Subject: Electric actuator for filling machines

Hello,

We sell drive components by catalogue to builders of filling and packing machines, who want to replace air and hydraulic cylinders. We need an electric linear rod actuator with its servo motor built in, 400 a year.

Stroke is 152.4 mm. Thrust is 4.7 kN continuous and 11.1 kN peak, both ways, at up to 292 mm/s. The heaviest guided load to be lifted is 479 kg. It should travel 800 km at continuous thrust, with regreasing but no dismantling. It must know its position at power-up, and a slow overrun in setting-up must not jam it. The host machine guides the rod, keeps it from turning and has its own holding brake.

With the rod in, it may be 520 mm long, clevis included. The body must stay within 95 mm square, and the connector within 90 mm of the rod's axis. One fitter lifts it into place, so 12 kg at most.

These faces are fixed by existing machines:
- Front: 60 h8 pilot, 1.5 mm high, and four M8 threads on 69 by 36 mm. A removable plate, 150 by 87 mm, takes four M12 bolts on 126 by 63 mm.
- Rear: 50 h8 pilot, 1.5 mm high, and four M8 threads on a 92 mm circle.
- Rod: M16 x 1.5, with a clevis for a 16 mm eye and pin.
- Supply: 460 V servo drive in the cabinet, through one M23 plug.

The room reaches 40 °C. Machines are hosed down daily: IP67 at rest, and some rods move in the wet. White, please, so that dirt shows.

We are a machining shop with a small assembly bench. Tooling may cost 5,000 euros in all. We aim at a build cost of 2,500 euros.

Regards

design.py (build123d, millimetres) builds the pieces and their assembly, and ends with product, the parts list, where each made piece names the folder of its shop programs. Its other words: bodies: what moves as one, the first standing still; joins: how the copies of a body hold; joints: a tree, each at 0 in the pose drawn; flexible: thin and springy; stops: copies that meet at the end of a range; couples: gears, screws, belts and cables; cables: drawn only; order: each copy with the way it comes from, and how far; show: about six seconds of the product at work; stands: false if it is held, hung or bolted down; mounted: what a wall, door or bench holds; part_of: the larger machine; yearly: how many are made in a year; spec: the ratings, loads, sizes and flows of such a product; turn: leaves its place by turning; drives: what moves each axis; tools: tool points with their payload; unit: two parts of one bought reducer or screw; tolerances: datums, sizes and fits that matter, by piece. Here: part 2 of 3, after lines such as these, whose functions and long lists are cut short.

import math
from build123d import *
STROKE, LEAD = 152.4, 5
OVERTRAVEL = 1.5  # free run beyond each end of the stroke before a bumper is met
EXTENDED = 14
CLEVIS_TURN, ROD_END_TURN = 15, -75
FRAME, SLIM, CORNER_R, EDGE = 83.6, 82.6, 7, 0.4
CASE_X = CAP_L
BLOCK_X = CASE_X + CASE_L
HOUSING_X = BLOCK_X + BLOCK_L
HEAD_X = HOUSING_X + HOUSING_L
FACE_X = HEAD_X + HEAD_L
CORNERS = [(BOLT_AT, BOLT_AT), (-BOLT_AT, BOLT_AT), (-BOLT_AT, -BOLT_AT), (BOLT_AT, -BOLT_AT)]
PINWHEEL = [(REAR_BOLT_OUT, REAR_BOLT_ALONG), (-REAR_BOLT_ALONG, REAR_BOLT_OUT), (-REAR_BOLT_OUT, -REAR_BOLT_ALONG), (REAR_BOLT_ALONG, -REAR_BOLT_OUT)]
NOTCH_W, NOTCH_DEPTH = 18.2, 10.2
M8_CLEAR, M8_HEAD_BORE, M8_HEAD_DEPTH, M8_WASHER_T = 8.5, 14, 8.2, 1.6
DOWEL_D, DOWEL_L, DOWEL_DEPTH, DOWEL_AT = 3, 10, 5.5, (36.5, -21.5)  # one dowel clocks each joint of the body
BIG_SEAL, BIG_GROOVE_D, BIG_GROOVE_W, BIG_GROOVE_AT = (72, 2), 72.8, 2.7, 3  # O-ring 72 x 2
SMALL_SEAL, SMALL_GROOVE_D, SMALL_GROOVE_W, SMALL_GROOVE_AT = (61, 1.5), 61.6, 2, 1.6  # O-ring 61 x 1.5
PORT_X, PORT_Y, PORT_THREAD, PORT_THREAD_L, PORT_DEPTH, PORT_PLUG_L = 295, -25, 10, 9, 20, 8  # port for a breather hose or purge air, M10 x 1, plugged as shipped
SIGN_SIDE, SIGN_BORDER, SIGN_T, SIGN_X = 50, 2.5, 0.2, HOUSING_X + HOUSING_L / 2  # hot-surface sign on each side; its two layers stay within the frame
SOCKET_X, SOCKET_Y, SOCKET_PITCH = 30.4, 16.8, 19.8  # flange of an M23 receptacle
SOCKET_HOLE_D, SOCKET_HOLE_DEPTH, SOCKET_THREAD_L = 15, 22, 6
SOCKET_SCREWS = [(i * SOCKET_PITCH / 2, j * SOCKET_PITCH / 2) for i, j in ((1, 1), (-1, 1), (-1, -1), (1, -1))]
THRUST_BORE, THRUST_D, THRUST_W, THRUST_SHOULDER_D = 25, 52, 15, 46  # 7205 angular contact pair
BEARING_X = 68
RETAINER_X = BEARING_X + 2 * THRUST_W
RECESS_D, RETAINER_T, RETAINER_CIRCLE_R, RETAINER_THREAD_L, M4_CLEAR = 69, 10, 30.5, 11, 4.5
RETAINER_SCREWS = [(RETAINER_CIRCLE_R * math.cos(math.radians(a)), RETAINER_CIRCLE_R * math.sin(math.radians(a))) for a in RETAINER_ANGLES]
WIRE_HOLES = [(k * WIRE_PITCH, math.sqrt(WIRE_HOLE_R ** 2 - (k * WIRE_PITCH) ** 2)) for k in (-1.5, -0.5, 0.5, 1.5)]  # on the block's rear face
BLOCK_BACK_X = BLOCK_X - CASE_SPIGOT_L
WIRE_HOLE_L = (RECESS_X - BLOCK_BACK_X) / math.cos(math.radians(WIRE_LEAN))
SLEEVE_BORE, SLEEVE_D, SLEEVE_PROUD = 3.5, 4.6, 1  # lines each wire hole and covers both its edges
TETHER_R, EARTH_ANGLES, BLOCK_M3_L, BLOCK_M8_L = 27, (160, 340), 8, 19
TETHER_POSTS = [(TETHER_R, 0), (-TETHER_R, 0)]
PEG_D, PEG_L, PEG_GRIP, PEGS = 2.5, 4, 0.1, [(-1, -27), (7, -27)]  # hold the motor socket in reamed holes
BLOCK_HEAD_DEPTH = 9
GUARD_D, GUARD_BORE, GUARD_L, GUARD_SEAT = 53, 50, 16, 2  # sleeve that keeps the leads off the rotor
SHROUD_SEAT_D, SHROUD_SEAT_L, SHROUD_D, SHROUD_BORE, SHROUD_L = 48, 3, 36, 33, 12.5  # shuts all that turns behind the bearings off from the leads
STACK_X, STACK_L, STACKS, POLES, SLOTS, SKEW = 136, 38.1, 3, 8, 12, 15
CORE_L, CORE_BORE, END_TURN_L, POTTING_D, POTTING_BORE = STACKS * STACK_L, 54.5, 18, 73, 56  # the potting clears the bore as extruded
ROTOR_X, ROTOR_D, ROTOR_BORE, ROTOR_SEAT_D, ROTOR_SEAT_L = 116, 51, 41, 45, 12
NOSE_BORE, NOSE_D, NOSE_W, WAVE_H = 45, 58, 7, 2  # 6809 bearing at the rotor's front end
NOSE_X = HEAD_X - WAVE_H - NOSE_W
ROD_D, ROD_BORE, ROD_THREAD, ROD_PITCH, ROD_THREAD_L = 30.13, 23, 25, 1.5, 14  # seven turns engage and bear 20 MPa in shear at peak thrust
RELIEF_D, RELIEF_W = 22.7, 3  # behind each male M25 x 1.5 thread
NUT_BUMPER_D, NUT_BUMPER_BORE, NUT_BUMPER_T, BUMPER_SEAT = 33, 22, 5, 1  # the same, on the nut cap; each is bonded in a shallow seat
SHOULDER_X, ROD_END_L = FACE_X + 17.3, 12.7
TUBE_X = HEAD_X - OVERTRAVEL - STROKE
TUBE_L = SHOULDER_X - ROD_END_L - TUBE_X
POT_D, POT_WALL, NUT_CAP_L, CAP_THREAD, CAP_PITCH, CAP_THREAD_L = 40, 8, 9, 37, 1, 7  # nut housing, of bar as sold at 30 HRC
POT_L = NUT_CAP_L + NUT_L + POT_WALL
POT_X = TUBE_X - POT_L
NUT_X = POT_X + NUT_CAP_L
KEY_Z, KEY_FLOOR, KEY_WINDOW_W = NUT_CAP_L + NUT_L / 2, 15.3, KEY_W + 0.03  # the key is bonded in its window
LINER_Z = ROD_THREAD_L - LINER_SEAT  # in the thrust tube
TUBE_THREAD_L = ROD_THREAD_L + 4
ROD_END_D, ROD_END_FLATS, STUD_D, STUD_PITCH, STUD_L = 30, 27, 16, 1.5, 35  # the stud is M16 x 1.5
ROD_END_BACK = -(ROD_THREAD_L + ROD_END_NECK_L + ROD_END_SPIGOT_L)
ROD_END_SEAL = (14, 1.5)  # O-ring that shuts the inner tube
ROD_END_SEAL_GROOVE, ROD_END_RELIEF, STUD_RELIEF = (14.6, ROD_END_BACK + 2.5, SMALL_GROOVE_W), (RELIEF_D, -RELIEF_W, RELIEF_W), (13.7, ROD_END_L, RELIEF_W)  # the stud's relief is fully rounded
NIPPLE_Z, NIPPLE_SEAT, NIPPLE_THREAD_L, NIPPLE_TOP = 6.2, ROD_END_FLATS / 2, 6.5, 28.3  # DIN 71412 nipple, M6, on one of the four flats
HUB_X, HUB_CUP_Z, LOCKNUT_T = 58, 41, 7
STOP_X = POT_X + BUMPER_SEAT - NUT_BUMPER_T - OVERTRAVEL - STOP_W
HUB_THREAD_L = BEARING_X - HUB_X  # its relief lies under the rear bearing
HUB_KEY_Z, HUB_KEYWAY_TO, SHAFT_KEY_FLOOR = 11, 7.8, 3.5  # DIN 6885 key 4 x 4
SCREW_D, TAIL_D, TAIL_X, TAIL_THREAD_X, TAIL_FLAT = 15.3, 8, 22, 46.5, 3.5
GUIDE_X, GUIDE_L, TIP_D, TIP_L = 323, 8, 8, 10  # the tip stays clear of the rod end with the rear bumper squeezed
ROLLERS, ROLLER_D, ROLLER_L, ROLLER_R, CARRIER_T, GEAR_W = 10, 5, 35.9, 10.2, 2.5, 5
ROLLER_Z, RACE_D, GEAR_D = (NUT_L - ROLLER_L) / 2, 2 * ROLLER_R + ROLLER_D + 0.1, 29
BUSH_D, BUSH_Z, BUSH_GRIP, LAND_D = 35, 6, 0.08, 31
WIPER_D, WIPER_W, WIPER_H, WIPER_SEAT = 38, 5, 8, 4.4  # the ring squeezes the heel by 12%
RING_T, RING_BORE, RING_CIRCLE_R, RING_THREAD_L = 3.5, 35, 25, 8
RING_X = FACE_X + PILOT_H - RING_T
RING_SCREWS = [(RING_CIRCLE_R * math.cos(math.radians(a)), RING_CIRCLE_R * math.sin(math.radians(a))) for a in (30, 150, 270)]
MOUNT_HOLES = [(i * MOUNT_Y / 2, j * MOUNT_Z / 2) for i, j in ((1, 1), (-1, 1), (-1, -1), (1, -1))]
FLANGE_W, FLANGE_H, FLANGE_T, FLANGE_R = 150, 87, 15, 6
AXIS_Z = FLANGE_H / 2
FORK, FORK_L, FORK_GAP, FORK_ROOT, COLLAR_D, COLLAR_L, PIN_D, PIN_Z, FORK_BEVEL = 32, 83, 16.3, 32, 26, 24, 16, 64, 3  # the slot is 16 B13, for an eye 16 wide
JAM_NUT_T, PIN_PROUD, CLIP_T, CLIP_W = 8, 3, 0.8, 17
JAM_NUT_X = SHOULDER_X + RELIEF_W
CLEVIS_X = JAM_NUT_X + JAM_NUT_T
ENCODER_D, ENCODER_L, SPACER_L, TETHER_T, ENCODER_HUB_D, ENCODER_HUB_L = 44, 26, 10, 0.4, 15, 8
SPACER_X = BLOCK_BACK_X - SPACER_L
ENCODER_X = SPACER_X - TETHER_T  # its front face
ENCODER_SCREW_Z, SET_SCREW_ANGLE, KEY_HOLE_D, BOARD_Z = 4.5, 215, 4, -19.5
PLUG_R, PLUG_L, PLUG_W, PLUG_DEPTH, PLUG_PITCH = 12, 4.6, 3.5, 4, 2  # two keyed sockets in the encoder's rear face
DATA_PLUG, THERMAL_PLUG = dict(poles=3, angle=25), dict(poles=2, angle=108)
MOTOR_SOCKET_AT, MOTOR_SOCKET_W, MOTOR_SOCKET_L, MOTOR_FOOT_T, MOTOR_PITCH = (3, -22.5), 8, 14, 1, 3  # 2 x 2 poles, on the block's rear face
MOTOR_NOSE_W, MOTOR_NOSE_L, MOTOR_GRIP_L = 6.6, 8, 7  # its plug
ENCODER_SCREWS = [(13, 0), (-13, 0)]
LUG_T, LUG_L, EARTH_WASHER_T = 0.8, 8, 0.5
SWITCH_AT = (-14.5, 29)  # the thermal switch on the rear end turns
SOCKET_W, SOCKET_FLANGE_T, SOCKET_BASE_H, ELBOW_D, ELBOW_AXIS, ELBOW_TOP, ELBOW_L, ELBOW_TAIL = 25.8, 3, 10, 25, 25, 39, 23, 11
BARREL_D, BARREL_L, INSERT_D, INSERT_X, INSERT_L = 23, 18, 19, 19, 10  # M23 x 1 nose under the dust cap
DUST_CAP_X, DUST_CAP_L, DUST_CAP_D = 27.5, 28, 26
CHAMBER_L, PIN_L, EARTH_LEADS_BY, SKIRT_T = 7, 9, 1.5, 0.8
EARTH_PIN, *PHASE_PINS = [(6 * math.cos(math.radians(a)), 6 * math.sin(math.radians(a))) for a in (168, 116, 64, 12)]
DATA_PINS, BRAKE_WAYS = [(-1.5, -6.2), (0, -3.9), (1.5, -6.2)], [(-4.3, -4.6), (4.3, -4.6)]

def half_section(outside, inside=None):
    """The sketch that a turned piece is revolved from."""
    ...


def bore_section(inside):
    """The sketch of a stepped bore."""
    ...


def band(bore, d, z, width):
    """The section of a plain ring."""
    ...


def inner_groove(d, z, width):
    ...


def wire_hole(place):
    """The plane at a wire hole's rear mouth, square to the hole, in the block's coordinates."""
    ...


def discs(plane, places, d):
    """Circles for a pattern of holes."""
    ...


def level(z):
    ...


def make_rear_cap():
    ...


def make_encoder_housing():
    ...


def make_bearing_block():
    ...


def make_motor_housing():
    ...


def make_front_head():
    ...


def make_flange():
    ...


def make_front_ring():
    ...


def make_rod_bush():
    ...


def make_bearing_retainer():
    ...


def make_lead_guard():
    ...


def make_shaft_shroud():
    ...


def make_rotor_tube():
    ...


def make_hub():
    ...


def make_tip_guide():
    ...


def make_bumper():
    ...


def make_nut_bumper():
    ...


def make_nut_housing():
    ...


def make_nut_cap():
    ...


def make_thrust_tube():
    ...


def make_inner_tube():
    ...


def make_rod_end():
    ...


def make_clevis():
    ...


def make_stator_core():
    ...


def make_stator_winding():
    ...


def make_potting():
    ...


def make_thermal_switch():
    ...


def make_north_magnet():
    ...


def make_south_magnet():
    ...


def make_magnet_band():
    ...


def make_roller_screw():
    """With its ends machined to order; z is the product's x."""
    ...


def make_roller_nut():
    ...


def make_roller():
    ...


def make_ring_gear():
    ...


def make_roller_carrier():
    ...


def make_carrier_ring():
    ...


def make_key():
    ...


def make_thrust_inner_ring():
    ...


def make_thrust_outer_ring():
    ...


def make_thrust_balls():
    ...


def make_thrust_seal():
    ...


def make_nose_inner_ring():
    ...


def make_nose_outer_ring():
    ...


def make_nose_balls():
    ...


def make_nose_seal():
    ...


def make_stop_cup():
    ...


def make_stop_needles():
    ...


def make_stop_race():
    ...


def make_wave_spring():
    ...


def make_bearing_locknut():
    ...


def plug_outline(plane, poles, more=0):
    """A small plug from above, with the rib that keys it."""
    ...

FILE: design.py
def make_encoder_body():
    with BuildPart() as body:
        revolve(half_section([(ENCODER_D - 2, -ENCODER_L, 1), (ENCODER_D - 2, -ENCODER_L + 8), (ENCODER_D, -ENCODER_L + 8), (ENCODER_D, 0, 0.6)]), Axis.Z)
        revolve(bore_section([(ENCODER_D - 7, -ENCODER_L + 1.5), (ENCODER_D - 7, -8), (12, -8), (12, 0)]), Axis.Z, mode=Mode.SUBTRACT)
        revolve(inner_groove(ENCODER_D - 5, BOARD_Z, 1.6), Axis.Z, mode=Mode.SUBTRACT)
        extrude(discs(level(BOARD_Z), [(0, -ENCODER_D / 2 + 2.5)], 3), 1.6)  # peg that clocks the board
        extrude(discs(level(0), ENCODER_SCREWS, 3), -7, mode=Mode.SUBTRACT)
        for plug in (DATA_PLUG, THERMAL_PLUG):
            seat = Plane(Pos(0, 0, -ENCODER_L) * Rot(0, 0, plug["angle"]) * Pos(PLUG_R, 0))
            extrude(plug_outline(seat, plug["poles"], 1), PLUG_DEPTH + 1)
            extrude(plug_outline(seat, plug["poles"]), PLUG_DEPTH, mode=Mode.SUBTRACT)
    return body.part


def make_encoder_board():
    with BuildPart() as board:
        extrude(discs(level(0), [(0, 0)], ENCODER_D - 5), 1.6)
        extrude(discs(level(0), [(0, -ENCODER_D / 2 + 2.5)], 3), 1.6, mode=Mode.SUBTRACT)
        with Locations((0, 14, 1.6)):  # reading head
            Box(7, 5, 3, align=(Align.CENTER, Align.CENTER, Align.MIN))
        with Locations((-7, 0, 0), (7, 4, 0), (5, -8, 0)):
            Box(7, 7, 1.2, align=(Align.CENTER, Align.CENTER, Align.MAX))
    return board.part


def make_encoder_shaft():
    back = TAIL_X - ENCODER_X - 0.5
    with BuildPart() as shaft:  # hub, journal and code disc
        revolve(half_section([(11.94, back), (11.94, -11), (34, -11), (34, -10), (14, -10), (14, -8.1), (11.94, -8.1), (11.94, 0.6), (ENCODER_HUB_D, 0.6), (ENCODER_HUB_D, ENCODER_HUB_L, 0.4)],
                             [(TAIL_D, back), (TAIL_D, ENCODER_HUB_L, 0.3)]), Axis.Z)
        extrude(discs(Plane.XZ, [(0, ENCODER_SCREW_Z)], 3), -ENCODER_HUB_D, mode=Mode.SUBTRACT)
    return shaft.part


def make_encoder_tether():
    with BuildPart() as tether:
        with BuildSketch():
            Circle(17)
            RectangleRounded(2 * TETHER_R + 7, 10, 2)
            Circle(9, mode=Mode.SUBTRACT)
            with GridLocations(2 * TETHER_R, 0, 2, 1):
                Circle(1.6, mode=Mode.SUBTRACT)
            with Locations(*ENCODER_SCREWS):
                Circle(1.6, mode=Mode.SUBTRACT)
        extrude(amount=TETHER_T)
    return tether.part


def small_plug(poles, **_):
    with BuildPart() as plug:
        extrude(plug_outline(Plane.XY, poles, 0.03), PLUG_L)
    return plug.part


def make_encoder_plug():
    return small_plug(**DATA_PLUG)


def make_thermal_plug():
    return small_plug(**THERMAL_PLUG)


def motor_nose(more=0):
    """The section of the motor plug's nose, keyed by one cut corner; x = 0 at the socket's mouth."""
    half = MOTOR_NOSE_W / 2 + more
    with BuildSketch(Plane.YZ) as sketch:
        Polygon((-half, -half), (half, -half), (half, half - 1.2), (half - 1.2, half), (-half, half), align=None)
    return sketch.sketch


def make_motor_socket():
    foot = MOTOR_SOCKET_W / 2
    pegs = [(x - MOTOR_SOCKET_AT[0] + MOTOR_SOCKET_L / 2, y - MOTOR_SOCKET_AT[1]) for x, y in PEGS]
    with BuildPart() as socket:
        Box(MOTOR_SOCKET_L, MOTOR_SOCKET_W, MOTOR_SOCKET_W, align=(Align.MIN, Align.CENTER, Align.CENTER))
        with Locations((0, foot, foot)):
            Box(MOTOR_SOCKET_L, MOTOR_SOCKET_W + 2.5, MOTOR_FOOT_T, align=(Align.MIN, Align.MAX, Align.MIN))
        extrude(discs(level(foot + MOTOR_FOOT_T), pegs, PEG_D + PEG_GRIP), PEG_L)
        extrude(motor_nose(), MOTOR_NOSE_L, mode=Mode.SUBTRACT)
    return socket.part


def make_motor_plug():
    with BuildPart() as plug:
        Box(MOTOR_GRIP_L, MOTOR_SOCKET_W - 0.6, MOTOR_SOCKET_W - 0.6, align=(Align.MAX, Align.CENTER, Align.CENTER))
        extrude(motor_nose(0.03), MOTOR_NOSE_L)
    return plug.part


def make_spacer():
    with BuildPart() as spacer:
        revolve(band(3.2, 6, 0, SPACER_L), Axis.Z)
    return spacer.part


def make_lead_sleeve():
    with BuildPart() as sleeve:
        revolve(band(SLEEVE_BORE, SLEEVE_D, -SLEEVE_PROUD, WIRE_HOLE_L + 2 * SLEEVE_PROUD), Axis.Z)
    return sleeve.part


def make_earth_lug():
    with BuildPart() as lug:
        with BuildSketch():
            Circle(3)
            with Locations((0, 4.5)):
                Rectangle(3, 6)
            Circle(1.6, mode=Mode.SUBTRACT)
        extrude(amount=LUG_T)
        with Locations((0, LUG_L, 0)):
            Box(3, 4, 3, align=(Align.CENTER, Align.MAX, Align.MIN))
    return lug.part


# ---------------------------------------------------------------- Bought: connector; z is up and x toward the clevis

def make_connector_base():
    with BuildPart() as base:
        with BuildSketch():
            RectangleRounded(SOCKET_W, SOCKET_W, 3)
        extrude(amount=SOCKET_BASE_H)
        chamfer(base.edges().group_by(Axis.Z)[-1], 0.6)
        with BuildSketch(level(SOCKET_FLANGE_T)):
            with GridLocations(SOCKET_W, SOCKET_W, 2, 2):
                RectangleRounded(12, 12, 3)
        extrude(amount=SOCKET_BASE_H, mode=Mode.SUBTRACT)
        revolve(bore_section([(SOCKET_HOLE_D, 0), (SOCKET_HOLE_D, SOCKET_FLANGE_T + 1), (19, SOCKET_FLANGE_T + 1), (19, SOCKET_BASE_H)]), Axis.Z, mode=Mode.SUBTRACT)
        revolve(band(17.4, 21.6, 0, 1.2), Axis.Z, mode=Mode.SUBTRACT)
        extrude(discs(level(0), SOCKET_SCREWS, 3.2), SOCKET_FLANGE_T, mode=Mode.SUBTRACT)
    return base.part


def elbow_plan(inset, z):
    """The elbow from above: its neck and the tail that takes the hood's screw."""
    big, small = ELBOW_D / 2 + 0.2 - inset, 4.5 - inset
    lean = math.asin((big - small) / ELBOW_TAIL)
    flank = [(x - r * math.sin(lean), r * math.cos(lean)) for x, r in ((0, big), (-ELBOW_TAIL, small))]
    with BuildSketch(level(z)) as sketch:
        with BuildLine():
            ThreePointArc((flank[0][0], -flank[0][1]), (big, 0), flank[0])
            Line(*flank)
            ThreePointArc(flank[1], (-ELBOW_TAIL - small, 0), (flank[1][0], -flank[1][1]))
            Line(*[(x, -y) for x, y in flank[::-1]])
        make_face()
    return sketch.sketch


def make_connector_elbow():
    neck_z, r = SOCKET_BASE_H + 0.8, ELBOW_D / 2
    barrel = Plane.YZ.shift_origin((0, 0, ELBOW_AXIS))
    with BuildPart() as hood:
        with BuildSketch(barrel.offset(ELBOW_L)):
            Circle(r)
            Polygon((-9, 8), (9, 8), (5.5, ELBOW_TOP - ELBOW_AXIS), (-5.5, ELBOW_TOP - ELBOW_AXIS), align=None)
        extrude(amount=-ELBOW_L - ELBOW_D)
        with BuildSketch():
            add(elbow_plan(0, 0))
            Rectangle(2 * ELBOW_L, 2 * ELBOW_D, align=(Align.MIN, Align.CENTER))
        extrude(amount=2 * ELBOW_TOP, mode=Mode.INTERSECT)
    with BuildPart() as seam:  # the hood's joint with the neck
        with BuildSketch(Plane.XZ):
            Polygon((-20, 31.3), (-5.2, 31.3), (12.6, 12.3), (13, 12.7), (-5, 31.8), (-20, 31.8), align=None)
        extrude(amount=ELBOW_D, both=True)
        extrude(elbow_plan(1.2, 0), ELBOW_TOP, mode=Mode.SUBTRACT)
    with BuildPart() as elbow:
        extrude(elbow_plan(0, neck_z), ELBOW_AXIS - neck_z)
        add(hood.part)
        add(seam.part, mode=Mode.SUBTRACT)
        revolve(half_section([(19, SOCKET_FLANGE_T + 1), (19, SOCKET_BASE_H), (21, SOCKET_BASE_H), (21, neck_z)]), Axis.Z)
        with Locations((14, r + 0.4, ELBOW_AXIS), (14, -r - 0.4, ELBOW_AXIS)):  # finger flats
            Box(11, 2, 9, mode=Mode.SUBTRACT)
        extrude(discs(level(0), [(0, 0)], 16), ELBOW_AXIS + 6, mode=Mode.SUBTRACT)
        extrude(discs(barrel, [(0, 0)], INSERT_D - 1), ELBOW_L, mode=Mode.SUBTRACT)
        extrude(discs(barrel.offset(INSERT_X), [(0, 0)], 21), ELBOW_L, mode=Mode.SUBTRACT)
        revolve(band(4.4, 5.4, ELBOW_TOP - 1, 1).moved(Pos(-ELBOW_TAIL, 0)), Axis.Z.located(Pos(-ELBOW_TAIL, 0)), mode=Mode.SUBTRACT)  # the hood's sunk screw
        with BuildSketch(level(ELBOW_TOP)):
            with Locations((-ELBOW_TAIL, 0)):
                RegularPolygon(1, 6, major_radius=False)
        extrude(amount=-1.5, mode=Mode.SUBTRACT)
    return elbow.part


def make_connector_nose():
    back = INSERT_X - ELBOW_L
    with BuildPart() as nose:
        revolve(half_section([(21, back), (21, 2.2), (BARREL_D + 1, 2.2), (BARREL_D + 1, 3.4), (BARREL_D, 3.4), (BARREL_D, BARREL_L, 0.6)],
                             [(INSERT_D, back), (INSERT_D, BARREL_L, 0.4)]), Axis.Z)
        with Locations((0, -INSERT_D / 2, BARREL_L - 6)):  # the key that clocks the plug
            Box(2, 2, 10)
    return nose.part


def make_connector_insert():
    with BuildPart() as insert:
        revolve(half_section([(INSERT_D - 1.1, -CHAMBER_L, 0.3), (INSERT_D - 1.1, 0), (INSERT_D, 0), (INSERT_D, INSERT_L)]), Axis.Z)
        with BuildSketch(level(INSERT_L)):  # the skirt inside the shell, and the wall between power and signals
            Circle(INSERT_D / 2)
            Circle(INSERT_D / 2 - SKIRT_T, mode=Mode.SUBTRACT)
            with Locations((0, -1.8)):
                Rectangle(INSERT_D - 2 * SKIRT_T, 1)
            with Locations((0, -INSERT_D / 2)):
                Rectangle(2.2, 3, mode=Mode.SUBTRACT)
        extrude(amount=PIN_L + EARTH_LEADS_BY)
        for places, d in (([EARTH_PIN, *PHASE_PINS], 2), (DATA_PINS + BRAKE_WAYS, 1)):
            extrude(discs(level(0), places, d), INSERT_L, mode=Mode.SUBTRACT)
            extrude(discs(level(0), places, d + 1.2), -CHAMBER_L, mode=Mode.SUBTRACT)
    return insert.part


def contact(d, length):
    with BuildPart() as pin:
        revolve(half_section([(d + 1, -3), (d + 1, 0), (d, 0), (d, INSERT_L + length, d / 4)]), Axis.Z)
    return pin.part


def make_power_contact():
    return contact(2, PIN_L)


def make_earth_contact():
    return contact(2, PIN_L + EARTH_LEADS_BY)


def make_data_contact():
    return contact(1, PIN_L)


def make_dust_cap():
    tip_d, wall = DUST_CAP_D - 1.2, 1.3
    with BuildPart() as cap:
        with BuildSketch(Plane.XZ) as outline:
            Polygon((0, 0), (DUST_CAP_D / 2 - 1, 0), (DUST_CAP_D / 2, 2.5), (tip_d / 2, DUST_CAP_L - 1.5), (1.5, DUST_CAP_L - 0.6), (0, DUST_CAP_L), align=None)
            fillet(outline.vertices().sort_by_distance((tip_d / 2, DUST_CAP_L, 0))[0], 4)
        revolve(axis=Axis.Z)
        revolve(half_section([(BARREL_D - 0.6, 0), (BARREL_D - 0.6, BARREL_L), (tip_d - 2 * wall, DUST_CAP_L - 3, 2.5)]), Axis.Z, mode=Mode.SUBTRACT)
    return cap.part


# ---------------------------------------------------------------- Bought: rod fittings, seals and fasteners

def make_clevis_pin():
    with BuildPart() as pin:  # z = 0 under the clip
        revolve(half_section([(PIN_D - 0.05, -FORK - PIN_PROUD, 1.5), (PIN_D - 0.05, 0), (8, 0), (8, CLIP_T), (11, CLIP_T), (11, CLIP_T + 1.2, 0.6)]), Axis.Z)
    return pin.part


def make_pin_clip():
    """Its leaf lies on the fork's cheek, and its bow springs round the collar."""
    r, leaf_w, wrap = COLLAR_D / 2 + CLIP_T / 2, 14, 200
    tip = Vector(r, 0).rotate(Axis.Z, -wrap)
    with BuildPart() as clip:
        with BuildSketch(level(1.5)):
            with BuildLine():
                FilletPolyline((r + 3.5, leaf_w - 3), (r, leaf_w / 2), (r, 0), radius=2)
                CenterArc((0, 0), r, 0, -wrap)
                JernArc(tip, Vector(0, -1).rotate(Axis.Z, -wrap), 2.5, 70)
            trace(line_width=CLIP_T)
        extrude(amount=CLIP_W)
        with BuildSketch(Plane.XZ):
            knee = [(COLLAR_D / 2, CLIP_W + 1.5), (COLLAR_D / 2, CLIP_W + 2.5), (FORK / 2, COLLAR_L - 1), (FORK / 2, PIN_Z)]
            Polygon(*knee, *[(x + CLIP_T, z) for x, z in knee[::-1]], align=None)
        extrude(amount=leaf_w / 2 + 1, both=True)
        extrude(discs(Plane.YZ.offset(FORK / 2), [(0, PIN_Z)], 21), CLIP_T)
        extrude(discs(Plane.YZ.offset(FORK / 2), [(0, PIN_Z)], 8), CLIP_T, mode=Mode.SUBTRACT)
    return clip.part


def make_grease_nipple():
    with BuildPart() as nipple:
        with BuildSketch():
            RegularPolygon(3.5, 6, major_radius=False)
        extrude(amount=3)
        revolve(half_section([(6, -4.5, 0.5), (6, 3), (4.4, 5), (4.4, 7), (6.5, 8.5), (6.5, 9.5), (4.6, 12.3)]), Axis.Z)
        Hole(1)
    return nipple.part


def make_nipple_cap():
    top = NIPPLE_TOP - NIPPLE_SEAT
    with BuildPart() as cap:
        revolve(half_section([(10, 5.5), (10, 7), (8.6, 7), (8.6, 9.5), (6, top, 0.6)]), Axis.Z)
        revolve(half_section([(4.4, 5.5), (4.4, 7), (6.5, 8.5), (6.5, 9.5), (4.6, 12.3)]), Axis.Z, mode=Mode.SUBTRACT)
    return cap.part


def make_wiper():
    lip = ROD_D - 0.4
    with BuildPart() as wiper:  # the outer lip wipes and holds a vacuum inside, the inner one holds pressure
        revolve(half_section([(WIPER_D, 0, 0.4), (WIPER_D, WIPER_W), (RING_BORE - 0.4, WIPER_W), (ROD_D + 1.2, WIPER_H)],
                             [(WIPER_D - 4, 0), (WIPER_D - 5, 2.5), (LAND_D + 0.4, 0.5), (lip, 1), (LAND_D + 0.4, 3.5), (LAND_D + 0.4, WIPER_W), (lip, WIPER_H - 0.5), (lip, WIPER_H)]), Axis.Z)
    return wiper.part


def make_port_plug():
    with BuildPart() as plug:
        revolve(half_section([(PORT_THREAD, -PORT_PLUG_L, 0.6), (PORT_THREAD, 0, 0.6)]), Axis.Z)
        extrude(hexagon(0, 5), -4, mode=Mode.SUBTRACT)
    return plug.part


def make_o_ring(bore, cord):
    with BuildPart() as ring:
        Torus((bore + cord) / 2, cord / 2)
    return ring.part


def hexagon(z, across):
    with BuildSketch(level(z)) as sketch:
        RegularPolygon(across / 2, 6, major_radius=False)
    return sketch.sketch


def hexagon_cones(across, height):
    """The section that takes the corners off a nut or a bolt's head."""
    corners, drop = 1.16 * across, 0.06 * across
    return half_section([(across - 0.1, 0), (corners, drop), (corners, height - drop), (across - 0.1, height)])


def make_hex_bolt(length):
    with BuildPart() as bolt:  # ISO 4017 M8
        extrude(hexagon(0, 13), 5.3)
        revolve(hexagon_cones(13, 5.3), Axis.Z, mode=Mode.INTERSECT)
        revolve(half_section([(8, -length, 0.6), (8, 0)]), Axis.Z)
    return bolt.part


def make_nut(d, across, height):
    with BuildPart() as nut:
        extrude(hexagon(0, across), height)
        revolve(hexagon_cones(across, height), Axis.Z, mode=Mode.INTERSECT)
        Hole(d / 2)
    return nut.part


def make_cap_screw(d, length):
    head, key = {3: (5.5, 2.5), 4: (7, 3), 8: (13, 6)}[d]
    with BuildPart() as screw:  # ISO 4762
        revolve(half_section([(d, -length, min(0.12 * d, 0.6)), (d, 0), (head, 0), (head, d, 0.1 * d)]), Axis.Z)
        extrude(hexagon(d, key), -0.55 * d, mode=Mode.SUBTRACT)
    return screw.part


def make_ring_screw():
    with BuildPart() as screw:  # ISO 10642 M3 x 10
        revolve(half_section([(3, -10, 0.3), (3, -1.86), (6.7, 0)]), Axis.Z)
        extrude(hexagon(0, 2), -1.3, mode=Mode.SUBTRACT)
    return screw.part


def make_set_screw(d, length):
    with BuildPart() as screw:  # ISO 4026
        revolve(half_section([(d, -length, 0.12 * d), (d, 0)]), Axis.Z)
        extrude(hexagon(0, d / 2), -0.39 * length, mode=Mode.SUBTRACT)
    return screw.part


def make_washer(bore, d, thickness):
    with BuildPart() as washer:
        revolve(band(bore, d, 0, thickness), Axis.Z)
    return washer.part


def make_dowel():
    with BuildPart() as dowel:  # ISO 2338
        revolve(half_section([(DOWEL_D, 0, 0.3), (DOWEL_D, DOWEL_L, 0.3)]), Axis.Z)
    return dowel.part


def make_e_clip():
    with BuildPart() as clip:  # DIN 6799, for a groove of 6
        with BuildSketch():
            Circle(6)
            Circle(3, mode=Mode.SUBTRACT)
            Polygon((0, -2.6), (1.6, -2.6), (7, -3), (7, 3), (1.6, 2.6), (0, 2.6), align=None, mode=Mode.SUBTRACT)
        extrude(amount=0.7)
    return clip.part


def warning_triangle(side, corner_r):
    """One layer of the hot-surface sign; y is up."""
    r = side / math.sqrt(12)
    with BuildPart() as layer:
        with BuildSketch():
            Polygon((0, 2 * r), (-side / 2, -r), (side / 2, -r), align=None)
        extrude(amount=SIGN_T)
        fillet(layer.edges().filter_by(Axis.Z), corner_r)
    return layer.part


def make_warning_sign():
    return warning_triangle(SIGN_SIDE, 4)


def make_warning_face():
    wave = [(0.9 * math.sin(math.radians(30 * k)), k) for k in range(13)]
    with BuildPart() as face:  # the black layer shows round it and through the symbol
        add(warning_triangle(SIGN_SIDE - 2 * math.sqrt(3) * SIGN_BORDER, 1.5))
        with BuildSketch():
            with Locations((0, -8.5)):
                Rectangle(22, 2)
            with Locations((-5.5, -5), (0, -5), (5.5, -5)):
                Polygon(*[(x + 0.8, y) for x, y in wave], *[(x - 0.8, y) for x, y in wave[::-1]], align=None)
        extrude(amount=SIGN_T, mode=Mode.SUBTRACT)
    return face.part


# ---------------------------------------------------------------- Places

def at(x, place=(0, 0), turn=0):
    """On the centre line at x, or beside it, with the piece's z toward the clevis."""
    return Pos(x, 0, AXIS_Z) * Plane.YZ.location * Rot(0, 0, turn) * Pos(*place)


def on_rod(x, turn=0):
    return at(x + EXTENDED, turn=turn)


BACKWARD, UPWARD, SIDEWAYS = Rot(180, 0, 0), Rot(-90, 0, 0), Rot(0, 90, 0)
SOCKET = Pos(SOCKET_X, SOCKET_Y, AXIS_Z + SLIM / 2)
ROD_END = on_rod(SHOULDER_X - ROD_END_L, ROD_END_TURN)
CLEVIS = on_rod(CLEVIS_X, CLEVIS_TURN)
NIPPLE = ROD_END * Pos(0, NIPPLE_SEAT, NIPPLE_Z) * UPWARD
DATA_SEAT, THERMAL_SEAT = [at(ENCODER_X - ENCODER_L + PLUG_DEPTH - PLUG_L, (PLUG_R, 0), plug["angle"]) for plug in (DATA_PLUG, THERMAL_PLUG)]
LUGS = [at(BLOCK_BACK_X, (TETHER_R, 0), angle) * BACKWARD for angle in EARTH_ANGLES]
MOTOR_MOUTH = at(BLOCK_BACK_X - MOTOR_FOOT_T - MOTOR_SOCKET_W / 2, MOTOR_SOCKET_AT) * Pos(-MOTOR_SOCKET_L / 2, 0)
SLEEVES = [at(BLOCK_X) * wire_hole(place).location for place in WIRE_HOLES]
SIGNS = [Pos(SIGN_X, 0, AXIS_Z) * Rot(0, 0, turn) * Plane.XZ.location * Pos(0, 0, SLIM / 2) for turn in (0, 180)]


def in_elbow(x, place=(0, 0)):
    return SOCKET * Pos(x, 0, ELBOW_AXIS) * Plane.YZ.location * Pos(*place)


if __name__ == "__main__":
    big_seal, small_seal = make_o_ring(*BIG_SEAL), make_o_ring(*SMALL_SEAL)
    key, potting, north, south = make_key(), make_potting(), make_north_magnet(), make_south_magnet()
    thrust_seal, nose_seal, lug, earth_washer = make_thrust_seal(), make_nose_seal(), make_earth_lug(), make_washer(3.2, 7, EARTH_WASHER_T)
    roller, gear, carrier, carrier_ring = make_roller(), make_ring_gear(), make_roller_carrier(), make_carrier_ring()
    inner_ring, outer_ring, balls = make_thrust_inner_ring(), make_thrust_outer_ring(), make_thrust_balls()
    washer, front_bolt, rear_bolt = make_washer(8.4, 16, M8_WASHER_T), make_hex_bolt(40), make_hex_bolt(60)
    block_screw, flange_screw, retainer_screw = make_cap_screw(8, 60), make_cap_screw(8, 20), make_cap_screw(4, 20)
    short_screw, socket_screw, tether_screw, ring_screw = make_cap_screw(3, 6), make_cap_screw(3, 8), make_cap_screw(3, 16), make_ring_screw()
    dowel, spacer, sleeve, power_contact, data_contact = make_dowel(), make_spacer(), make_lead_sleeve(), make_power_contact(), make_data_contact()
    pair, stacks = (BEARING_X, BEARING_X + THRUST_W), [STACK_X + k * STACK_L + 0.1 for k in range(STACKS)]
    big_groove, small_groove = BIG_GROOVE_AT + BIG_GROOVE_W / 2, SMALL_GROOVE_AT + SMALL_GROOVE_W / 2
    roller_x = NUT_X + ROLLER_Z
    warning_sign, warning_face = make_warning_sign(), make_warning_face()
    assembly = Compound(children=[
        at(HOUSING_X) * make_motor_housing(),  # Motor housing-1
        Pos(PORT_X, PORT_Y, AXIS_Z + SLIM / 2 - 0.2) * make_port_plug(),  # Port plug-1
        *[place * warning_sign for place in SIGNS],  # Warning sign
        *[place * Pos(0, 0, SIGN_T) * warning_face for place in SIGNS],  # Warning face
        at(0) * make_rear_cap(),  # Rear cap-1
        at(CASE_X) * make_encoder_housing(),  # Encoder housing-1
        at(BLOCK_X) * make_bearing_block(),  # Bearing block-1
        at(HEAD_X) * make_front_head(),  # Front head-1
        at(FACE_X) * make_flange(),  # Flange-1
        at(RING_X) * make_front_ring(),  # Front ring-1
        at(HEAD_X + BUSH_Z) * make_rod_bush(),  # Rod bush-1
        at(HEAD_X) * make_bumper(),  # Bumper-1
        at(RING_X - WIPER_SEAT) * make_wiper(),  # Wiper-1
        *[at(x) * big_seal for x in (HOUSING_X + big_groove, HEAD_X - big_groove)],  # Housing seal
        *[at(x) * small_seal for x in (CASE_X + small_groove, BLOCK_X - small_groove)],  # Cover seal
        *[at(x - DOWEL_L / 2, DOWEL_AT) * dowel for x in (CASE_X, BLOCK_X, HOUSING_X, HEAD_X)],  # Dowel
        *[at(FACE_X - NOTCH_DEPTH, p) * washer for p in CORNERS],  # Bolt washer
        *[at(NOTCH_DEPTH, p) * BACKWARD * washer for p in PINWHEEL],  # Bolt washer
        *[at(FACE_X - NOTCH_DEPTH + M8_WASHER_T, p) * front_bolt for p in CORNERS],  # Front bolt
        *[at(NOTCH_DEPTH - M8_WASHER_T, p) * BACKWARD * rear_bolt for p in PINWHEEL],  # Rear bolt
        *[at(BLOCK_X + BLOCK_HEAD_DEPTH, p) * BACKWARD * block_screw for p in CORNERS],  # Block screw

        *[at(FACE_X + FLANGE_T - M8_HEAD_DEPTH, p) * flange_screw for p in MOUNT_HOLES],  # Flange screw
        *[at(RING_X + RING_T - 0.05, p) * ring_screw for p in RING_SCREWS],  # Ring screw
        at(STACK_X) * make_stator_core(),  # Stator core-1
        at(STACK_X) * make_stator_winding(),  # Stator winding-1
        at(STACK_X) * BACKWARD * potting,  # Potting-1
        at(STACK_X + CORE_L) * potting,  # Potting-2
        at(STACK_X - END_TURN_L, SWITCH_AT) * BACKWARD * make_thermal_switch(),  # Thermal switch-1
        at(ROTOR_X) * make_rotor_tube(),  # Rotor tube-1
        *[at(x, turn=pole * 360 / POLES) * north for pole in range(0, POLES, 2) for x in stacks],  # North magnet
        *[at(x, turn=pole * 360 / POLES) * south for pole in range(1, POLES, 2) for x in stacks],  # South magnet
        at(STACK_X) * make_magnet_band(),  # Magnet band-1
        at(HUB_X) * make_hub(),  # Hub-1
        at(STOP_X) * make_stop_cup(),  # Stop cup-1
        at(STOP_X) * make_stop_needles(),  # Stop needles-1
        at(STOP_X) * make_stop_race(),  # Stop race-1
        *[at(x) * inner_ring for x in pair],  # Thrust inner ring
        *[place * outer_ring for place in (at(BEARING_X), at(RETAINER_X) * BACKWARD)],  # Thrust outer ring
        *[at(x) * balls for x in pair],  # Thrust balls
        *[place * thrust_seal for x in pair for place in (at(x), at(x + THRUST_W) * BACKWARD)],  # Thrust seal
        at(BEARING_X - LOCKNUT_T) * make_bearing_locknut(),  # Bearing locknut-1
        at(RETAINER_X) * make_bearing_retainer(),  # Bearing retainer-1
        *[at(RETAINER_X + RETAINER_T, p) * retainer_screw for p in RETAINER_SCREWS],  # Retainer screw
        at(RETAINER_X + RETAINER_T - GUARD_SEAT) * make_lead_guard(),  # Lead guard-1
        *[place * sleeve for place in SLEEVES],  # Lead sleeve
        at(BLOCK_BACK_X + SHROUD_SEAT_L, turn=SET_SCREW_ANGLE) * BACKWARD * make_shaft_shroud(),  # Shaft shroud-1
        at(NOSE_X) * make_nose_inner_ring(),  # Nose inner ring-1
        at(NOSE_X) * make_nose_outer_ring(),  # Nose outer ring-1
        at(NOSE_X) * make_nose_balls(),  # Nose balls-1
        *[place * nose_seal for place in (at(NOSE_X), at(NOSE_X + NOSE_W) * BACKWARD)],  # Nose seal
        at(NOSE_X + NOSE_W) * make_wave_spring(),  # Wave spring-1
        at(0) * make_roller_screw(),  # Roller screw-1
        at(HUB_X + HUB_KEY_Z, (SHAFT_KEY_FLOOR, 0)) * key,  # Key-1
        at(HUB_X) * BACKWARD * make_washer(10.5, 20, 2),  # Taper washer-1
        at(HUB_X - 2) * BACKWARD * make_nut(10, 16, 8.4),  # Taper nut-1
        at(GUIDE_X) * make_tip_guide(),  # Tip guide-1
        at(GUIDE_X + GUIDE_L) * make_e_clip(),  # Tip clip-1
        on_rod(NUT_X) * make_roller_nut(),  # Roller nut-1
        *[on_rod(roller_x, k * 360 / ROLLERS) * Pos(ROLLER_R, 0) * roller for k in range(ROLLERS)],  # Roller
        *[place * gear for place in (on_rod(roller_x), on_rod(roller_x + ROLLER_L) * BACKWARD)],  # Ring gear
        *[on_rod(x) * carrier for x in (roller_x - CARRIER_T, roller_x + ROLLER_L)],  # Roller carrier
        *[on_rod(x) * carrier_ring for x in (roller_x - CARRIER_T - 1.1, roller_x + ROLLER_L + CARRIER_T + 0.1)],  # Carrier ring
        on_rod(POT_X) * make_nut_housing(),  # Nut housing-1
        on_rod(POT_X + KEY_Z) * Pos(KEY_FLOOR, 0) * key,  # Key-2
        on_rod(POT_X) * make_nut_cap(),  # Nut cap-1
        on_rod(POT_X + BUMPER_SEAT - NUT_BUMPER_T) * make_nut_bumper(),  # Nut bumper-1
        on_rod(TUBE_X) * make_thrust_tube(),  # Thrust tube-1
        on_rod(TUBE_X + LINER_Z) * make_inner_tube(),  # Inner tube-1
        ROD_END * make_rod_end(),  # Rod end-1
        ROD_END * Pos(0, 0, ROD_END_SEAL_GROOVE[1] + SMALL_GROOVE_W / 2) * make_o_ring(*ROD_END_SEAL),  # Rod end seal-1
        ROD_END * Pos(0, 0, ROD_END_BACK) * BACKWARD * make_set_screw(4, 4),  # Grease plug-1
        NIPPLE * make_grease_nipple(),  # Grease nipple-1
        NIPPLE * make_nipple_cap(),  # Nipple cap-1
        on_rod(JAM_NUT_X, CLEVIS_TURN) * make_nut(STUD_D, 24, JAM_NUT_T),  # Jam nut-1
        CLEVIS * make_clevis(),  # Clevis-1
        CLEVIS * Pos(FORK / 2, 0, PIN_Z) * SIDEWAYS * make_clevis_pin(),  # Clevis pin-1
        CLEVIS * make_pin_clip(),  # Pin clip-1
        at(ENCODER_X) * make_encoder_body(),  # Encoder body-1
        at(ENCODER_X + BOARD_Z) * make_encoder_board(),  # Encoder board-1
        at(ENCODER_X, turn=SET_SCREW_ANGLE - 90) * make_encoder_shaft(),  # Encoder shaft-1
        at(ENCODER_X) * make_encoder_tether(),  # Encoder tether-1
        at(ENCODER_X + ENCODER_SCREW_Z, (0, TAIL_FLAT + 4), SET_SCREW_ANGLE - 90) * UPWARD * make_set_screw(3, 4),  # Encoder set screw-1
        *[at(SPACER_X, p) * short_screw for p in ENCODER_SCREWS],  # Encoder screw
        DATA_SEAT * make_encoder_plug(),  # Encoder plug-1
        THERMAL_SEAT * make_thermal_plug(),  # Thermal plug-1
        MOTOR_MOUTH * make_motor_socket(),  # Motor socket-1
        MOTOR_MOUTH * make_motor_plug(),  # Motor plug-1
        *[at(SPACER_X, p) * spacer for p in TETHER_POSTS],  # Spacer
        *[at(ENCODER_X, p) * BACKWARD * tether_screw for p in TETHER_POSTS],  # Tether screw
        *[place * lug for place in LUGS],  # Earth lug
        *[place * Pos(0, 0, LUG_T) * earth_washer for place in LUGS],  # Earth washer
        *[place * Pos(0, 0, LUG_T + EARTH_WASHER_T) * short_screw for place in LUGS],  # Earth screw
        SOCKET * make_connector_base(),  # Connector base-1
        SOCKET * Pos(0, 0, 0.6) * make_o_ring(18, 1.5),  # Connector seal-1
        *[SOCKET * Pos(*p, SOCKET_FLANGE_T) * socket_screw for p in SOCKET_SCREWS],  # Connector screw
        SOCKET * make_connector_elbow(),  # Connector elbow-1
        in_elbow(ELBOW_L) * make_connector_nose(),  # Connector nose-1
        in_elbow(ELBOW_L + 1.1) * make_o_ring(21, 2.2),  # Nose ring-1
        in_elbow(INSERT_X) * make_connector_insert(),  # Connector insert-1
        *[in_elbow(INSERT_X, p) * power_contact for p in PHASE_PINS],  # Power contact
        in_elbow(INSERT_X, EARTH_PIN) * make_earth_contact(),  # Earth contact-1
        *[in_elbow(INSERT_X, p) * data_contact for p in DATA_PINS],  # Data contact
        in_elbow(DUST_CAP_X) * make_dust_cap(),  # Dust cap-1
    ])


# ---------------------------------------------------------------- Product

def copies(name, count, first=1):
    return [f"{name}-{k}" for k in range(first, first + count)]


def thread(male, d, pitch, start, end):
    return {"male": male, "d": d, "pitch": pitch, "from": list(start), "to": list(end)}


def axial_thread(male, d, pitch, z0, z1):
    return thread(male, d, pitch, (0, 0, z0), (0, 0, z1))


def made(folder, material, finish, *threads):
    return {"folder": folder, "material": material, "finish": finish, **({"threads": list(threads)} if threads else {})}


def bought(name, material, finish, grams=None, *threads):
    return {"bought": name, "material": material, "finish": finish, **({"grams": grams} if grams else {}), **({"threads": list(threads)} if threads else {})}


def put(names, way=None, travel=0):
    return {"put": [names] if isinstance(names, str) else names, **({"from": list(way), "travel": travel} if way else {})}


def radial(angle):
    """Away from the centre line, at that angle from +y toward +z."""
    return (0, math.cos(math.radians(angle)), math.sin(math.radians(angle)))


def point(x, y=0, z=0):
    return [x, y, AXIS_Z + z]


FRONT, REAR, UP = (1, 0, 0), (-1, 0, 0), (0, 0, 1)
WHITE, ALUMINIUM, STAINLESS, ALLOY_STEEL = "#f1f0e8 paint", "aluminium 6061-T6", "stainless steel 316", "alloy steel 42CrMo4"
MOTOR = "frameless servo motor stator, 8 poles, 460 V, 3.6 A, 4.5 Nm rated, 10.4 Nm peak, with thermal switch"
SCREW = "planetary roller screw 15 x 5 with keyed nut, ends machined to order"
THRUST = "angular contact ball bearing 7205 B-2RS, 25 x 52 x 15, sealed, greased for life, universally matched for light preload"
NOSE = "ball bearing 6809-2RS, 45 x 58 x 7, sealed, greased for life"
STOP = "needle thrust bearing 18 x 36 x 4 with captive races"
MAGNET = "NdFeB arc magnet 14 x 3 x 38, N42SH (150 C), {} pole on the curved face"
MOTOR_PAIR = "keyed crimp connector, 2 x 2 poles, pitch 3, 600 V AC 12 A, {}"
ENCODER = "multi-turn absolute encoder, hollow shaft 8, two-wire data link, 7 to 12 V, with tether"
CONNECTOR = "M23 swivel angle receptacle, hybrid, 9 ways, 630 V 30 A"
SPRING_PIN = "folding spring pin DIN 71752 ES 16 x 32"
HOT_SIGN = "hot-surface warning label ISO 7010 W017, side 50, laminated polyester, for 120 C and daily washing"
RATED_THRUST, PEAK_THRUST = 4800, 11100
REAR_STOP, FRONT_STOP = -EXTENDED - OVERTRAVEL, STROKE - EXTENDED + OVERTRAVEL
PIN_POINT = point(CLEVIS_X + PIN_Z + EXTENDED)
PLANETS = copies("Roller", ROLLERS) + copies("Roller carrier", 2)
NUT_PARTS = ["Roller nut-1", *copies("Ring gear", 2), *copies("Carrier ring", 2)]
ELBOW_PARTS = ["Connector elbow-1", "Connector nose-1", "Nose ring-1", "Connector insert-1", *copies("Power contact", 3), "Earth contact-1", *copies("Data contact", 3)]
MAGNET_ROWS = [copies(f"{'South' if pole % 2 else 'North'} magnet", STACKS, pole // 2 * STACKS + 1) for pole in range(POLES)]
MAGNETS = [name for row in MAGNET_ROWS for name in row]


def lead(d, colour, corners):
    """A wire through these corners, which are listed from the load back to the supply; every bend has a radius of 3.5 diameters."""
    spots = [Vector(point(*corner)) for corner in reversed(corners)]
    ways = [(b - a).normalized() for a, b in zip(spots, spots[1:])]
    through = [(spots[0], ways[0])]
    for spot, before, after in zip(spots[1:], ways, ways[1:]):
        reach = 3.5 * d * math.tan(math.radians(before.get_angle(after)) / 2)
        through += [(spot - before * reach, before), (spot + after * reach, after)]
    through.append((spots[-1], ways[-1]))
    return {"d": d, "finish": f"{colour} plastic", "through": [["frame", list(spot), list(way)] for spot, way in through]}


def on(place, x=0, y=0, z=0):
    """A point of a placed piece, as a corner of a lead."""
    return tuple((place * Pos(x, y, z)).position - Vector(0, 0, AXIS_Z))


def round_axis(x, r, *angles):
    return [(x, r * math.cos(math.radians(a)), r * math.sin(math.radians(a))) for a in angles]


def through_block(hole, beyond, side=(0, 0)):
    """Through the retainer's notch and one sleeve, and that far out of the block's rear."""
    front = on(SLEEVES[hole], *side, WIRE_HOLE_L + 3)
    return [front, on(SLEEVES[hole], *side, -beyond)]


def from_winding(hole, beyond, side=(0, 0)):
    way = through_block(hole, beyond, side)
    return [(WINDING_X, *way[0][1:]), *way]


def motor_pole(pole, along):
    """On the line of one of the motor connector's poles, that far from the socket's mouth."""
    return on(MOTOR_MOUTH, along, pole[0] * MOTOR_PITCH / 2, pole[1] * MOTOR_PITCH / 2)


def into_socket(pole, run):
    return [motor_pole(pole, MOTOR_SOCKET_L + run), motor_pole(pole, MOTOR_SOCKET_L)]


def into_lug(lug, run):
    return [on(LUGS[lug], 0, LUG_L + run, 1.5), on(LUGS[lug], 0, LUG_L, 1.5)]


def up_to_contact(z, lane, pin):
    """From the height z up a lane in the connector's neck, and forward into a contact."""
    x, y, top = SOCKET_X + lane[0], SOCKET_Y + lane[1], SLIM / 2 + ELBOW_AXIS + pin[1]
    return [(x, y, z), (x, y, top), (SOCKET_X + INSERT_X - 3, SOCKET_Y + pin[0], top)]


def service_loop(pole, lane, pin):
    """From the motor plug the long way round the encoder to a contact: enough slack to draw the housing back by 50."""
    start, bend = motor_pole(pole, -MOTOR_GRIP_L), motor_pole(pole, -MOTOR_GRIP_L - 4)
    x, r = SOCKET_X + lane[0], LOOP_R - pole[0] * MOTOR_PITCH / 2
    return [start, bend, *round_axis((start[0] + x) / 2, r, 216), *round_axis(x, r, 196, 166, 136, 106), *up_to_contact(r * math.sin(math.radians(106)), lane, pin)]


def from_encoder(seat, across, r, x):
    """Out of a plug in the encoder's rear face, outward to the radius r, and forward to x."""
    turn = on(seat, r - PLUG_R, across, -3)
    return [on(seat, 0, across), on(seat, 0, across, -3), turn, (x, *turn[1:])]


WINDING_X, LOOP_R = STACK_X - END_TURN_L, 27.5
EARTH_POLE, RED_POLE, BLACK_POLE, BLUE_POLE = (-1, 1), (1, 1), (1, -1), (-1, -1)  # (toward the axis, toward the block)

# Supply. The servo drive stands in a cabinet; all rails end at the M23 connector's contacts.
#   Motor: 460 V AC from the drive's 650 V DC bus, 3.6 A rated, 9 A peak. Red, black and blue leads of 1 mm2 run from the contacts (30 A)
#     to the motor plug (12 A), and from its socket to the winding.
#   Earth: a green lead of 1 mm2 from the leading contact through the same plug to a lug on the bearing block; another from a second lug to the stator.
#   Encoder: 7 to 12 V, 0.15 A from the drive, on the data pair (grey, violet), to poles 1 and 3 of its plug; the screen (silver) joins pole 2 to its own contact.
#   Thermal switch: two white leads to a plug of their own on the encoder, which reports it to the drive.
#   There is no brake, fuse, fan or limit switch: the drive limits the current. The stop button acts on the drive's safe torque off.
CABLES = [
    lead(1.8, "green", service_loop(EARTH_POLE, (1, -4.6), EARTH_PIN)),
    lead(1.8, "red", service_loop(RED_POLE, (1, 4.6), PHASE_PINS[2])),
    lead(1.8, "black", service_loop(BLACK_POLE, (-2, 2.5), PHASE_PINS[1])),
    lead(1.8, "blue", service_loop(BLUE_POLE, (-2, -2.5), PHASE_PINS[0])),
    lead(1.8, "green", [on(LUGS[1], 0, LUG_L, 1.5), *into_socket(EARTH_POLE, 10)]),
    lead(1.8, "green", [*from_winding(0, 9, (-0.1, 0.7)), *into_lug(0, 4)]),
    lead(1.8, "red", [*from_winding(1, 8), *round_axis(43.4, 20, 60, 30, 0, -30), *into_socket(RED_POLE, 6.5)]),
    lead(1.8, "black", [*from_winding(2, 7), *round_axis(40.4, 20, 45, 15, -15), *into_socket(BLACK_POLE, 7.5)]),
    lead(1.8, "blue", [*from_winding(3, 7), *round_axis(40.4, 22.8, 35, 10, -15), *into_socket(BLUE_POLE, 9)]),
    *[lead(0.8, "white", [(WINDING_X - 3, y, SWITCH_AT[1] + 1.3), (WINDING_X - 5, y, SWITCH_AT[1] + 1.3), *through_block(0, 3, (0.25 - across / 2, -0.9)),
                          *from_encoder(THERMAL_SEAT, across, 23.2, ENCODER_X + 2)[::-1]]) for across, y in ((1, -11.8), (-1, -10.8))],
    *[lead(0.8, colour, [*from_encoder(DATA_SEAT, across, 24.4 - across / 2, SOCKET_X + 5.5), *up_to_contact(21, (5.5, pin[0]), pin)])
      for colour, across, pin in zip(("grey", "silver", "violet"), (PLUG_PITCH, 0, -PLUG_PITCH), DATA_PINS)],
]

product = {
    "name": "Electric rod actuator with integrated servo motor",
    "yearly": 400,
    "pieces": {
        "Motor housing": made("motor_housing", "aluminium 6063-T6", WHITE),
        "Rear cap": made("rear_cap", ALUMINIUM, WHITE),
        "Encoder housing": made("encoder_housing", ALUMINIUM, WHITE),
        "Bearing block": made("bearing_block", ALUMINIUM, WHITE),
        "Front head": made("front_head", ALUMINIUM, WHITE),
        "Flange": made("flange", ALUMINIUM, WHITE),
        "Front ring": made("front_ring", "stainless steel 303", "stainless steel"),
        "Rod bush": made("rod_bush", "PTFE", "#c99a5b plastic"),
        "Bearing retainer": made("bearing_retainer", ALLOY_STEEL, "blackened steel"),
        "Lead guard": made("lead_guard", "phenolic laminate", "#8a7f55 plastic"),
        "Shaft shroud": made("shaft_shroud", "phenolic laminate", "#8a7f55 plastic"),
        "Rotor tube": made("rotor_tube", "structural steel S355", "steel"),
        "Hub": made("hub", ALLOY_STEEL, "steel", axial_thread(True, ROD_THREAD, ROD_PITCH, 0, HUB_THREAD_L)),
        "Tip guide": made("tip_guide", "phosphor bronze", "bronze"),
        "Bumper": made("bumper", "rubber NBR", "black rubber"),
        "Nut bumper": made("nut_bumper", "rubber NBR", "black rubber"),
        "Nut housing": made("nut_housing", ALLOY_STEEL, "blackened steel", axial_thread(False, CAP_THREAD, CAP_PITCH, 0, CAP_THREAD_L),
                            axial_thread(True, ROD_THREAD, ROD_PITCH, POT_L + RELIEF_W, POT_L + ROD_THREAD_L)),
        "Nut cap": made("nut_cap", ALLOY_STEEL, "blackened steel", axial_thread(True, CAP_THREAD, CAP_PITCH, 0, CAP_THREAD_L - 0.5)),
        "Thrust tube": made("thrust_tube", STAINLESS, "stainless steel", axial_thread(False, ROD_THREAD, ROD_PITCH, 0, TUBE_THREAD_L - RELIEF_W),
                            axial_thread(False, ROD_THREAD, ROD_PITCH, TUBE_L - TUBE_THREAD_L + RELIEF_W, TUBE_L)),
        "Inner tube": made("inner_tube", "stainless steel 304", "stainless steel"),
        "Rod end": made("rod_end", STAINLESS, "stainless steel", axial_thread(True, ROD_THREAD, ROD_PITCH, -ROD_THREAD_L, -RELIEF_W),
                        axial_thread(True, STUD_D, STUD_PITCH, ROD_END_L + RELIEF_W, ROD_END_L + STUD_L)),
        "Clevis": made("clevis", "stainless steel 303", "stainless steel", axial_thread(False, STUD_D, STUD_PITCH, 0, FORK_ROOT)),
        "Stator core": bought(MOTOR, "electrical steel M270-35A", "grey steel", 1300),
        "Stator winding": bought(MOTOR, "copper", "copper", 460),
        "Potting": bought(MOTOR, "epoxy", "light grey plastic", 20),
        "Thermal switch": bought(MOTOR, "plastic", "black plastic", 1),
        "North magnet": bought(MAGNET.format("north"), "NdFeB", "nickel", 11),
        "South magnet": bought(MAGNET.format("south"), "NdFeB", "nickel", 11),
        "Magnet band": bought("glass-epoxy rotor sleeve, bore 53, wall 0.2, class H", "epoxy", "#b9b98a plastic", 7),
        "Roller screw": bought(SCREW, "steel", "steel", 375, axial_thread(True, 10, 1, TAIL_THREAD_X, HUB_X + 2)),
        "Roller nut": bought(SCREW, "steel", "steel", 135),
        "Roller": bought(SCREW, "steel", "steel", 5),
        "Ring gear": bought(SCREW, "steel", "blackened steel", 6),
        "Roller carrier": bought(SCREW, "steel", "steel", 8),
        "Carrier ring": bought(SCREW, "steel", "blackened steel", 1),
        "Key": bought("parallel key DIN 6885 A 4 x 4 x 14", "steel", "steel", 2),
        "Thrust inner ring": bought(THRUST, "steel", "steel", 38),
        "Thrust outer ring": bought(THRUST, "steel", "steel", 62),
        "Thrust balls": bought(THRUST, "steel", "steel", 30),
        "Thrust seal": bought(THRUST, "rubber NBR", "black rubber", 2),
        "Nose inner ring": bought(NOSE, "steel", "steel", 14),
        "Nose outer ring": bought(NOSE, "steel", "steel", 18),
        "Nose balls": bought(NOSE, "steel", "steel", 8),
        "Nose seal": bought(NOSE, "rubber NBR", "black rubber", 0.5),
        "Stop cup": bought(STOP, "steel", "steel", 7),
        "Stop needles": bought(STOP, "steel", "steel", 5),
        "Stop race": bought(STOP, "steel", "steel", 6),
        "Wave spring": {**bought("wave washer for bearing preload, bore 58, free height 4, 100 N at 2", "spring steel", "steel", 3), "flexible": True},
        "Bearing locknut": bought("bearing nut DIN 981 KM 5, M25 x 1.5", "steel", "blackened steel", 28, axial_thread(False, ROD_THREAD, ROD_PITCH, 0, LOCKNUT_T)),
        "Encoder body": bought(ENCODER, "aluminium", "#7a4a45 paint", 50, *[thread(False, 3, 0.5, (*p, 0), (*p, -7)) for p in ENCODER_SCREWS]),
        "Encoder board": bought(ENCODER, "FR4", "green plastic", 6),
        "Encoder shaft": bought(ENCODER, "brass", "brass", 22, thread(False, 3, 0.5, (0, TAIL_D / 2, ENCODER_SCREW_Z), (0, ENCODER_HUB_D / 2, ENCODER_SCREW_Z))),
        "Encoder tether": bought(ENCODER, "stainless spring steel 301", "stainless steel", 2),
        "Encoder plug": bought("keyed crimp plug, 3 poles, pitch 2", "PA6", "white plastic", 0.3),
        "Thermal plug": bought("keyed crimp plug, 2 poles, pitch 2", "PA6", "white plastic", 0.2),
        "Motor socket": bought(MOTOR_PAIR.format("socket with pegs"), "PA6 V0", "black plastic", 2),
        "Motor plug": bought(MOTOR_PAIR.format("plug"), "PA6 V0", "black plastic", 2),
        "Spacer": bought("round spacer 6 x 3.2 x 10", "brass", "brass", 2),
        "Lead sleeve": bought("silicone sleeving, bore 3.5, wall 0.5, 4 kV", "silicone", "#9a3020 rubber", 0.4),
        "Earth lug": bought("ring terminal M3 for 1 mm2", "copper", "tin", 0.5),
        "Connector base": bought(CONNECTOR, "zinc", WHITE, 18),
        "Connector elbow": bought(CONNECTOR, "zinc", WHITE, 62),
        "Connector nose": bought(CONNECTOR, "brass", "nickel", 22),
        "Nose ring": bought(CONNECTOR, "rubber FKM", "black rubber", 1),
        "Connector insert": bought(CONNECTOR, "PA6-GF30 V0", "black plastic", 4),
        "Power contact": bought(CONNECTOR, "brass", "gold", 0.6),
        "Earth contact": bought(CONNECTOR, "brass", "gold", 0.7),
        "Data contact": bought(CONNECTOR, "brass", "gold", 0.2),
        "Dust cap": bought("soft vinyl dust cap for M23", "TPE", "#10141f plastic", 4),  # TPE stands for soft PVC
        "Clevis pin": bought(SPRING_PIN, "stainless steel", "stainless steel", 56),
        "Pin clip": {**bought(SPRING_PIN, "stainless spring steel 301", "stainless steel", 13), "flexible": True},
        "Grease nipple": bought("grease nipple DIN 71412 A M6", STAINLESS, "stainless steel", 3, axial_thread(True, 6, 1, 0, -4.5)),
        "Nipple cap": bought("grease nipple cap", "rubber NBR", "black rubber", 0.5),
        "Wiper": bought("double-lip rod wiper 30 x 38 x 5/8, FKM", "rubber FKM", "black rubber", 5),
        "Port plug": bought("socket pipe plug DIN 906 M10 x 1", STAINLESS, WHITE, 4, axial_thread(True, PORT_THREAD, 1, 0, -PORT_PLUG_L)),
        "Warning sign": bought(HOT_SIGN, "plastic", "black plastic", 0.3),
        "Warning face": bought(HOT_SIGN, "plastic", "#f2c200 plastic", 0.2),
        "Housing seal": bought("ORING 72x2", "rubber FKM", "black rubber"),
        "Cover seal": bought("ORING 61x1.5", "rubber FKM", "black rubber"),
        "Connector seal": bought("ORING 18x1.5", "rubber FKM", "black rubber"),
        "Rod end seal": bought("ORING 14x1.5", "rubber FKM", "#9a3020 rubber"),
        "Bolt washer": bought("ISO7089 M8", STAINLESS, WHITE),
        "Front bolt": bought("ISO4017 M8x40", STAINLESS, WHITE),
        "Rear bolt": bought("ISO4017 M8x60", STAINLESS, WHITE),
        "Dowel": {"bought": "ISO2338 3x10"},
        "Block screw": bought("ISO4762 M8x60", STAINLESS, "stainless steel"),
        "Flange screw": bought("ISO4762 M8x20", STAINLESS, WHITE),
        "Ring screw": bought("ISO10642 M3x10", STAINLESS, "stainless steel"),
        "Retainer screw": {"bought": "ISO4762 M4x20"},
        "Connector screw": bought("ISO4762 M3x8", STAINLESS, WHITE),
        "Tether screw": {"bought": "ISO4762 M3x16"},
        "Encoder screw": {"bought": "ISO4762 M3x6"},
        "Earth washer": {"bought": "DIN137 M3"},
        "Earth screw": {"bought": "ISO4762 M3x6"},
        "Encoder set screw": {"bought": "ISO4026 M3x4"},
        "Grease plug": bought("ISO4026 M4x4", STAINLESS, "stainless steel"),
        "Taper washer": {"bought": "ISO7089 M10"},
        "Taper nut": {"bought": "ISO4032 M10x1"},  # sold with this fine pitch as ISO 8673
        "Tip clip": {"bought": "DIN6799 6"},
        "Jam nut": bought("ISO4035 M16x1.5", STAINLESS, "stainless steel"),  # sold with this fine pitch as ISO 8675
    },
    # Ball cages turn at about half the rotor's speed, the tip guide floats on the screw, and each roller also spins on its own pins
    "bodies": {
        "frame": ["Motor housing-1"],
        "rotor": ["Rotor tube-1", *MAGNETS, "Magnet band-1", "Hub-1", "Stop cup-1", "Stop needles-1", *copies("Thrust inner ring", 2), "Nose inner ring-1", "Nose balls-1", "Bearing locknut-1",
                  "Roller screw-1", "Key-1", "Taper washer-1", "Taper nut-1", "Tip guide-1", "Tip clip-1", "Encoder shaft-1", "Encoder set screw-1"],
        "rod": ["Thrust tube-1", *NUT_PARTS, "Nut housing-1", "Key-2", "Nut cap-1", "Nut bumper-1", "Inner tube-1", "Rod end-1", "Rod end seal-1", "Grease plug-1",
                "Grease nipple-1", "Nipple cap-1", "Jam nut-1", "Clevis-1", "Clevis pin-1", "Pin clip-1"],
        "rollers": PLANETS,
        "stop race": ["Stop race-1"],
    },
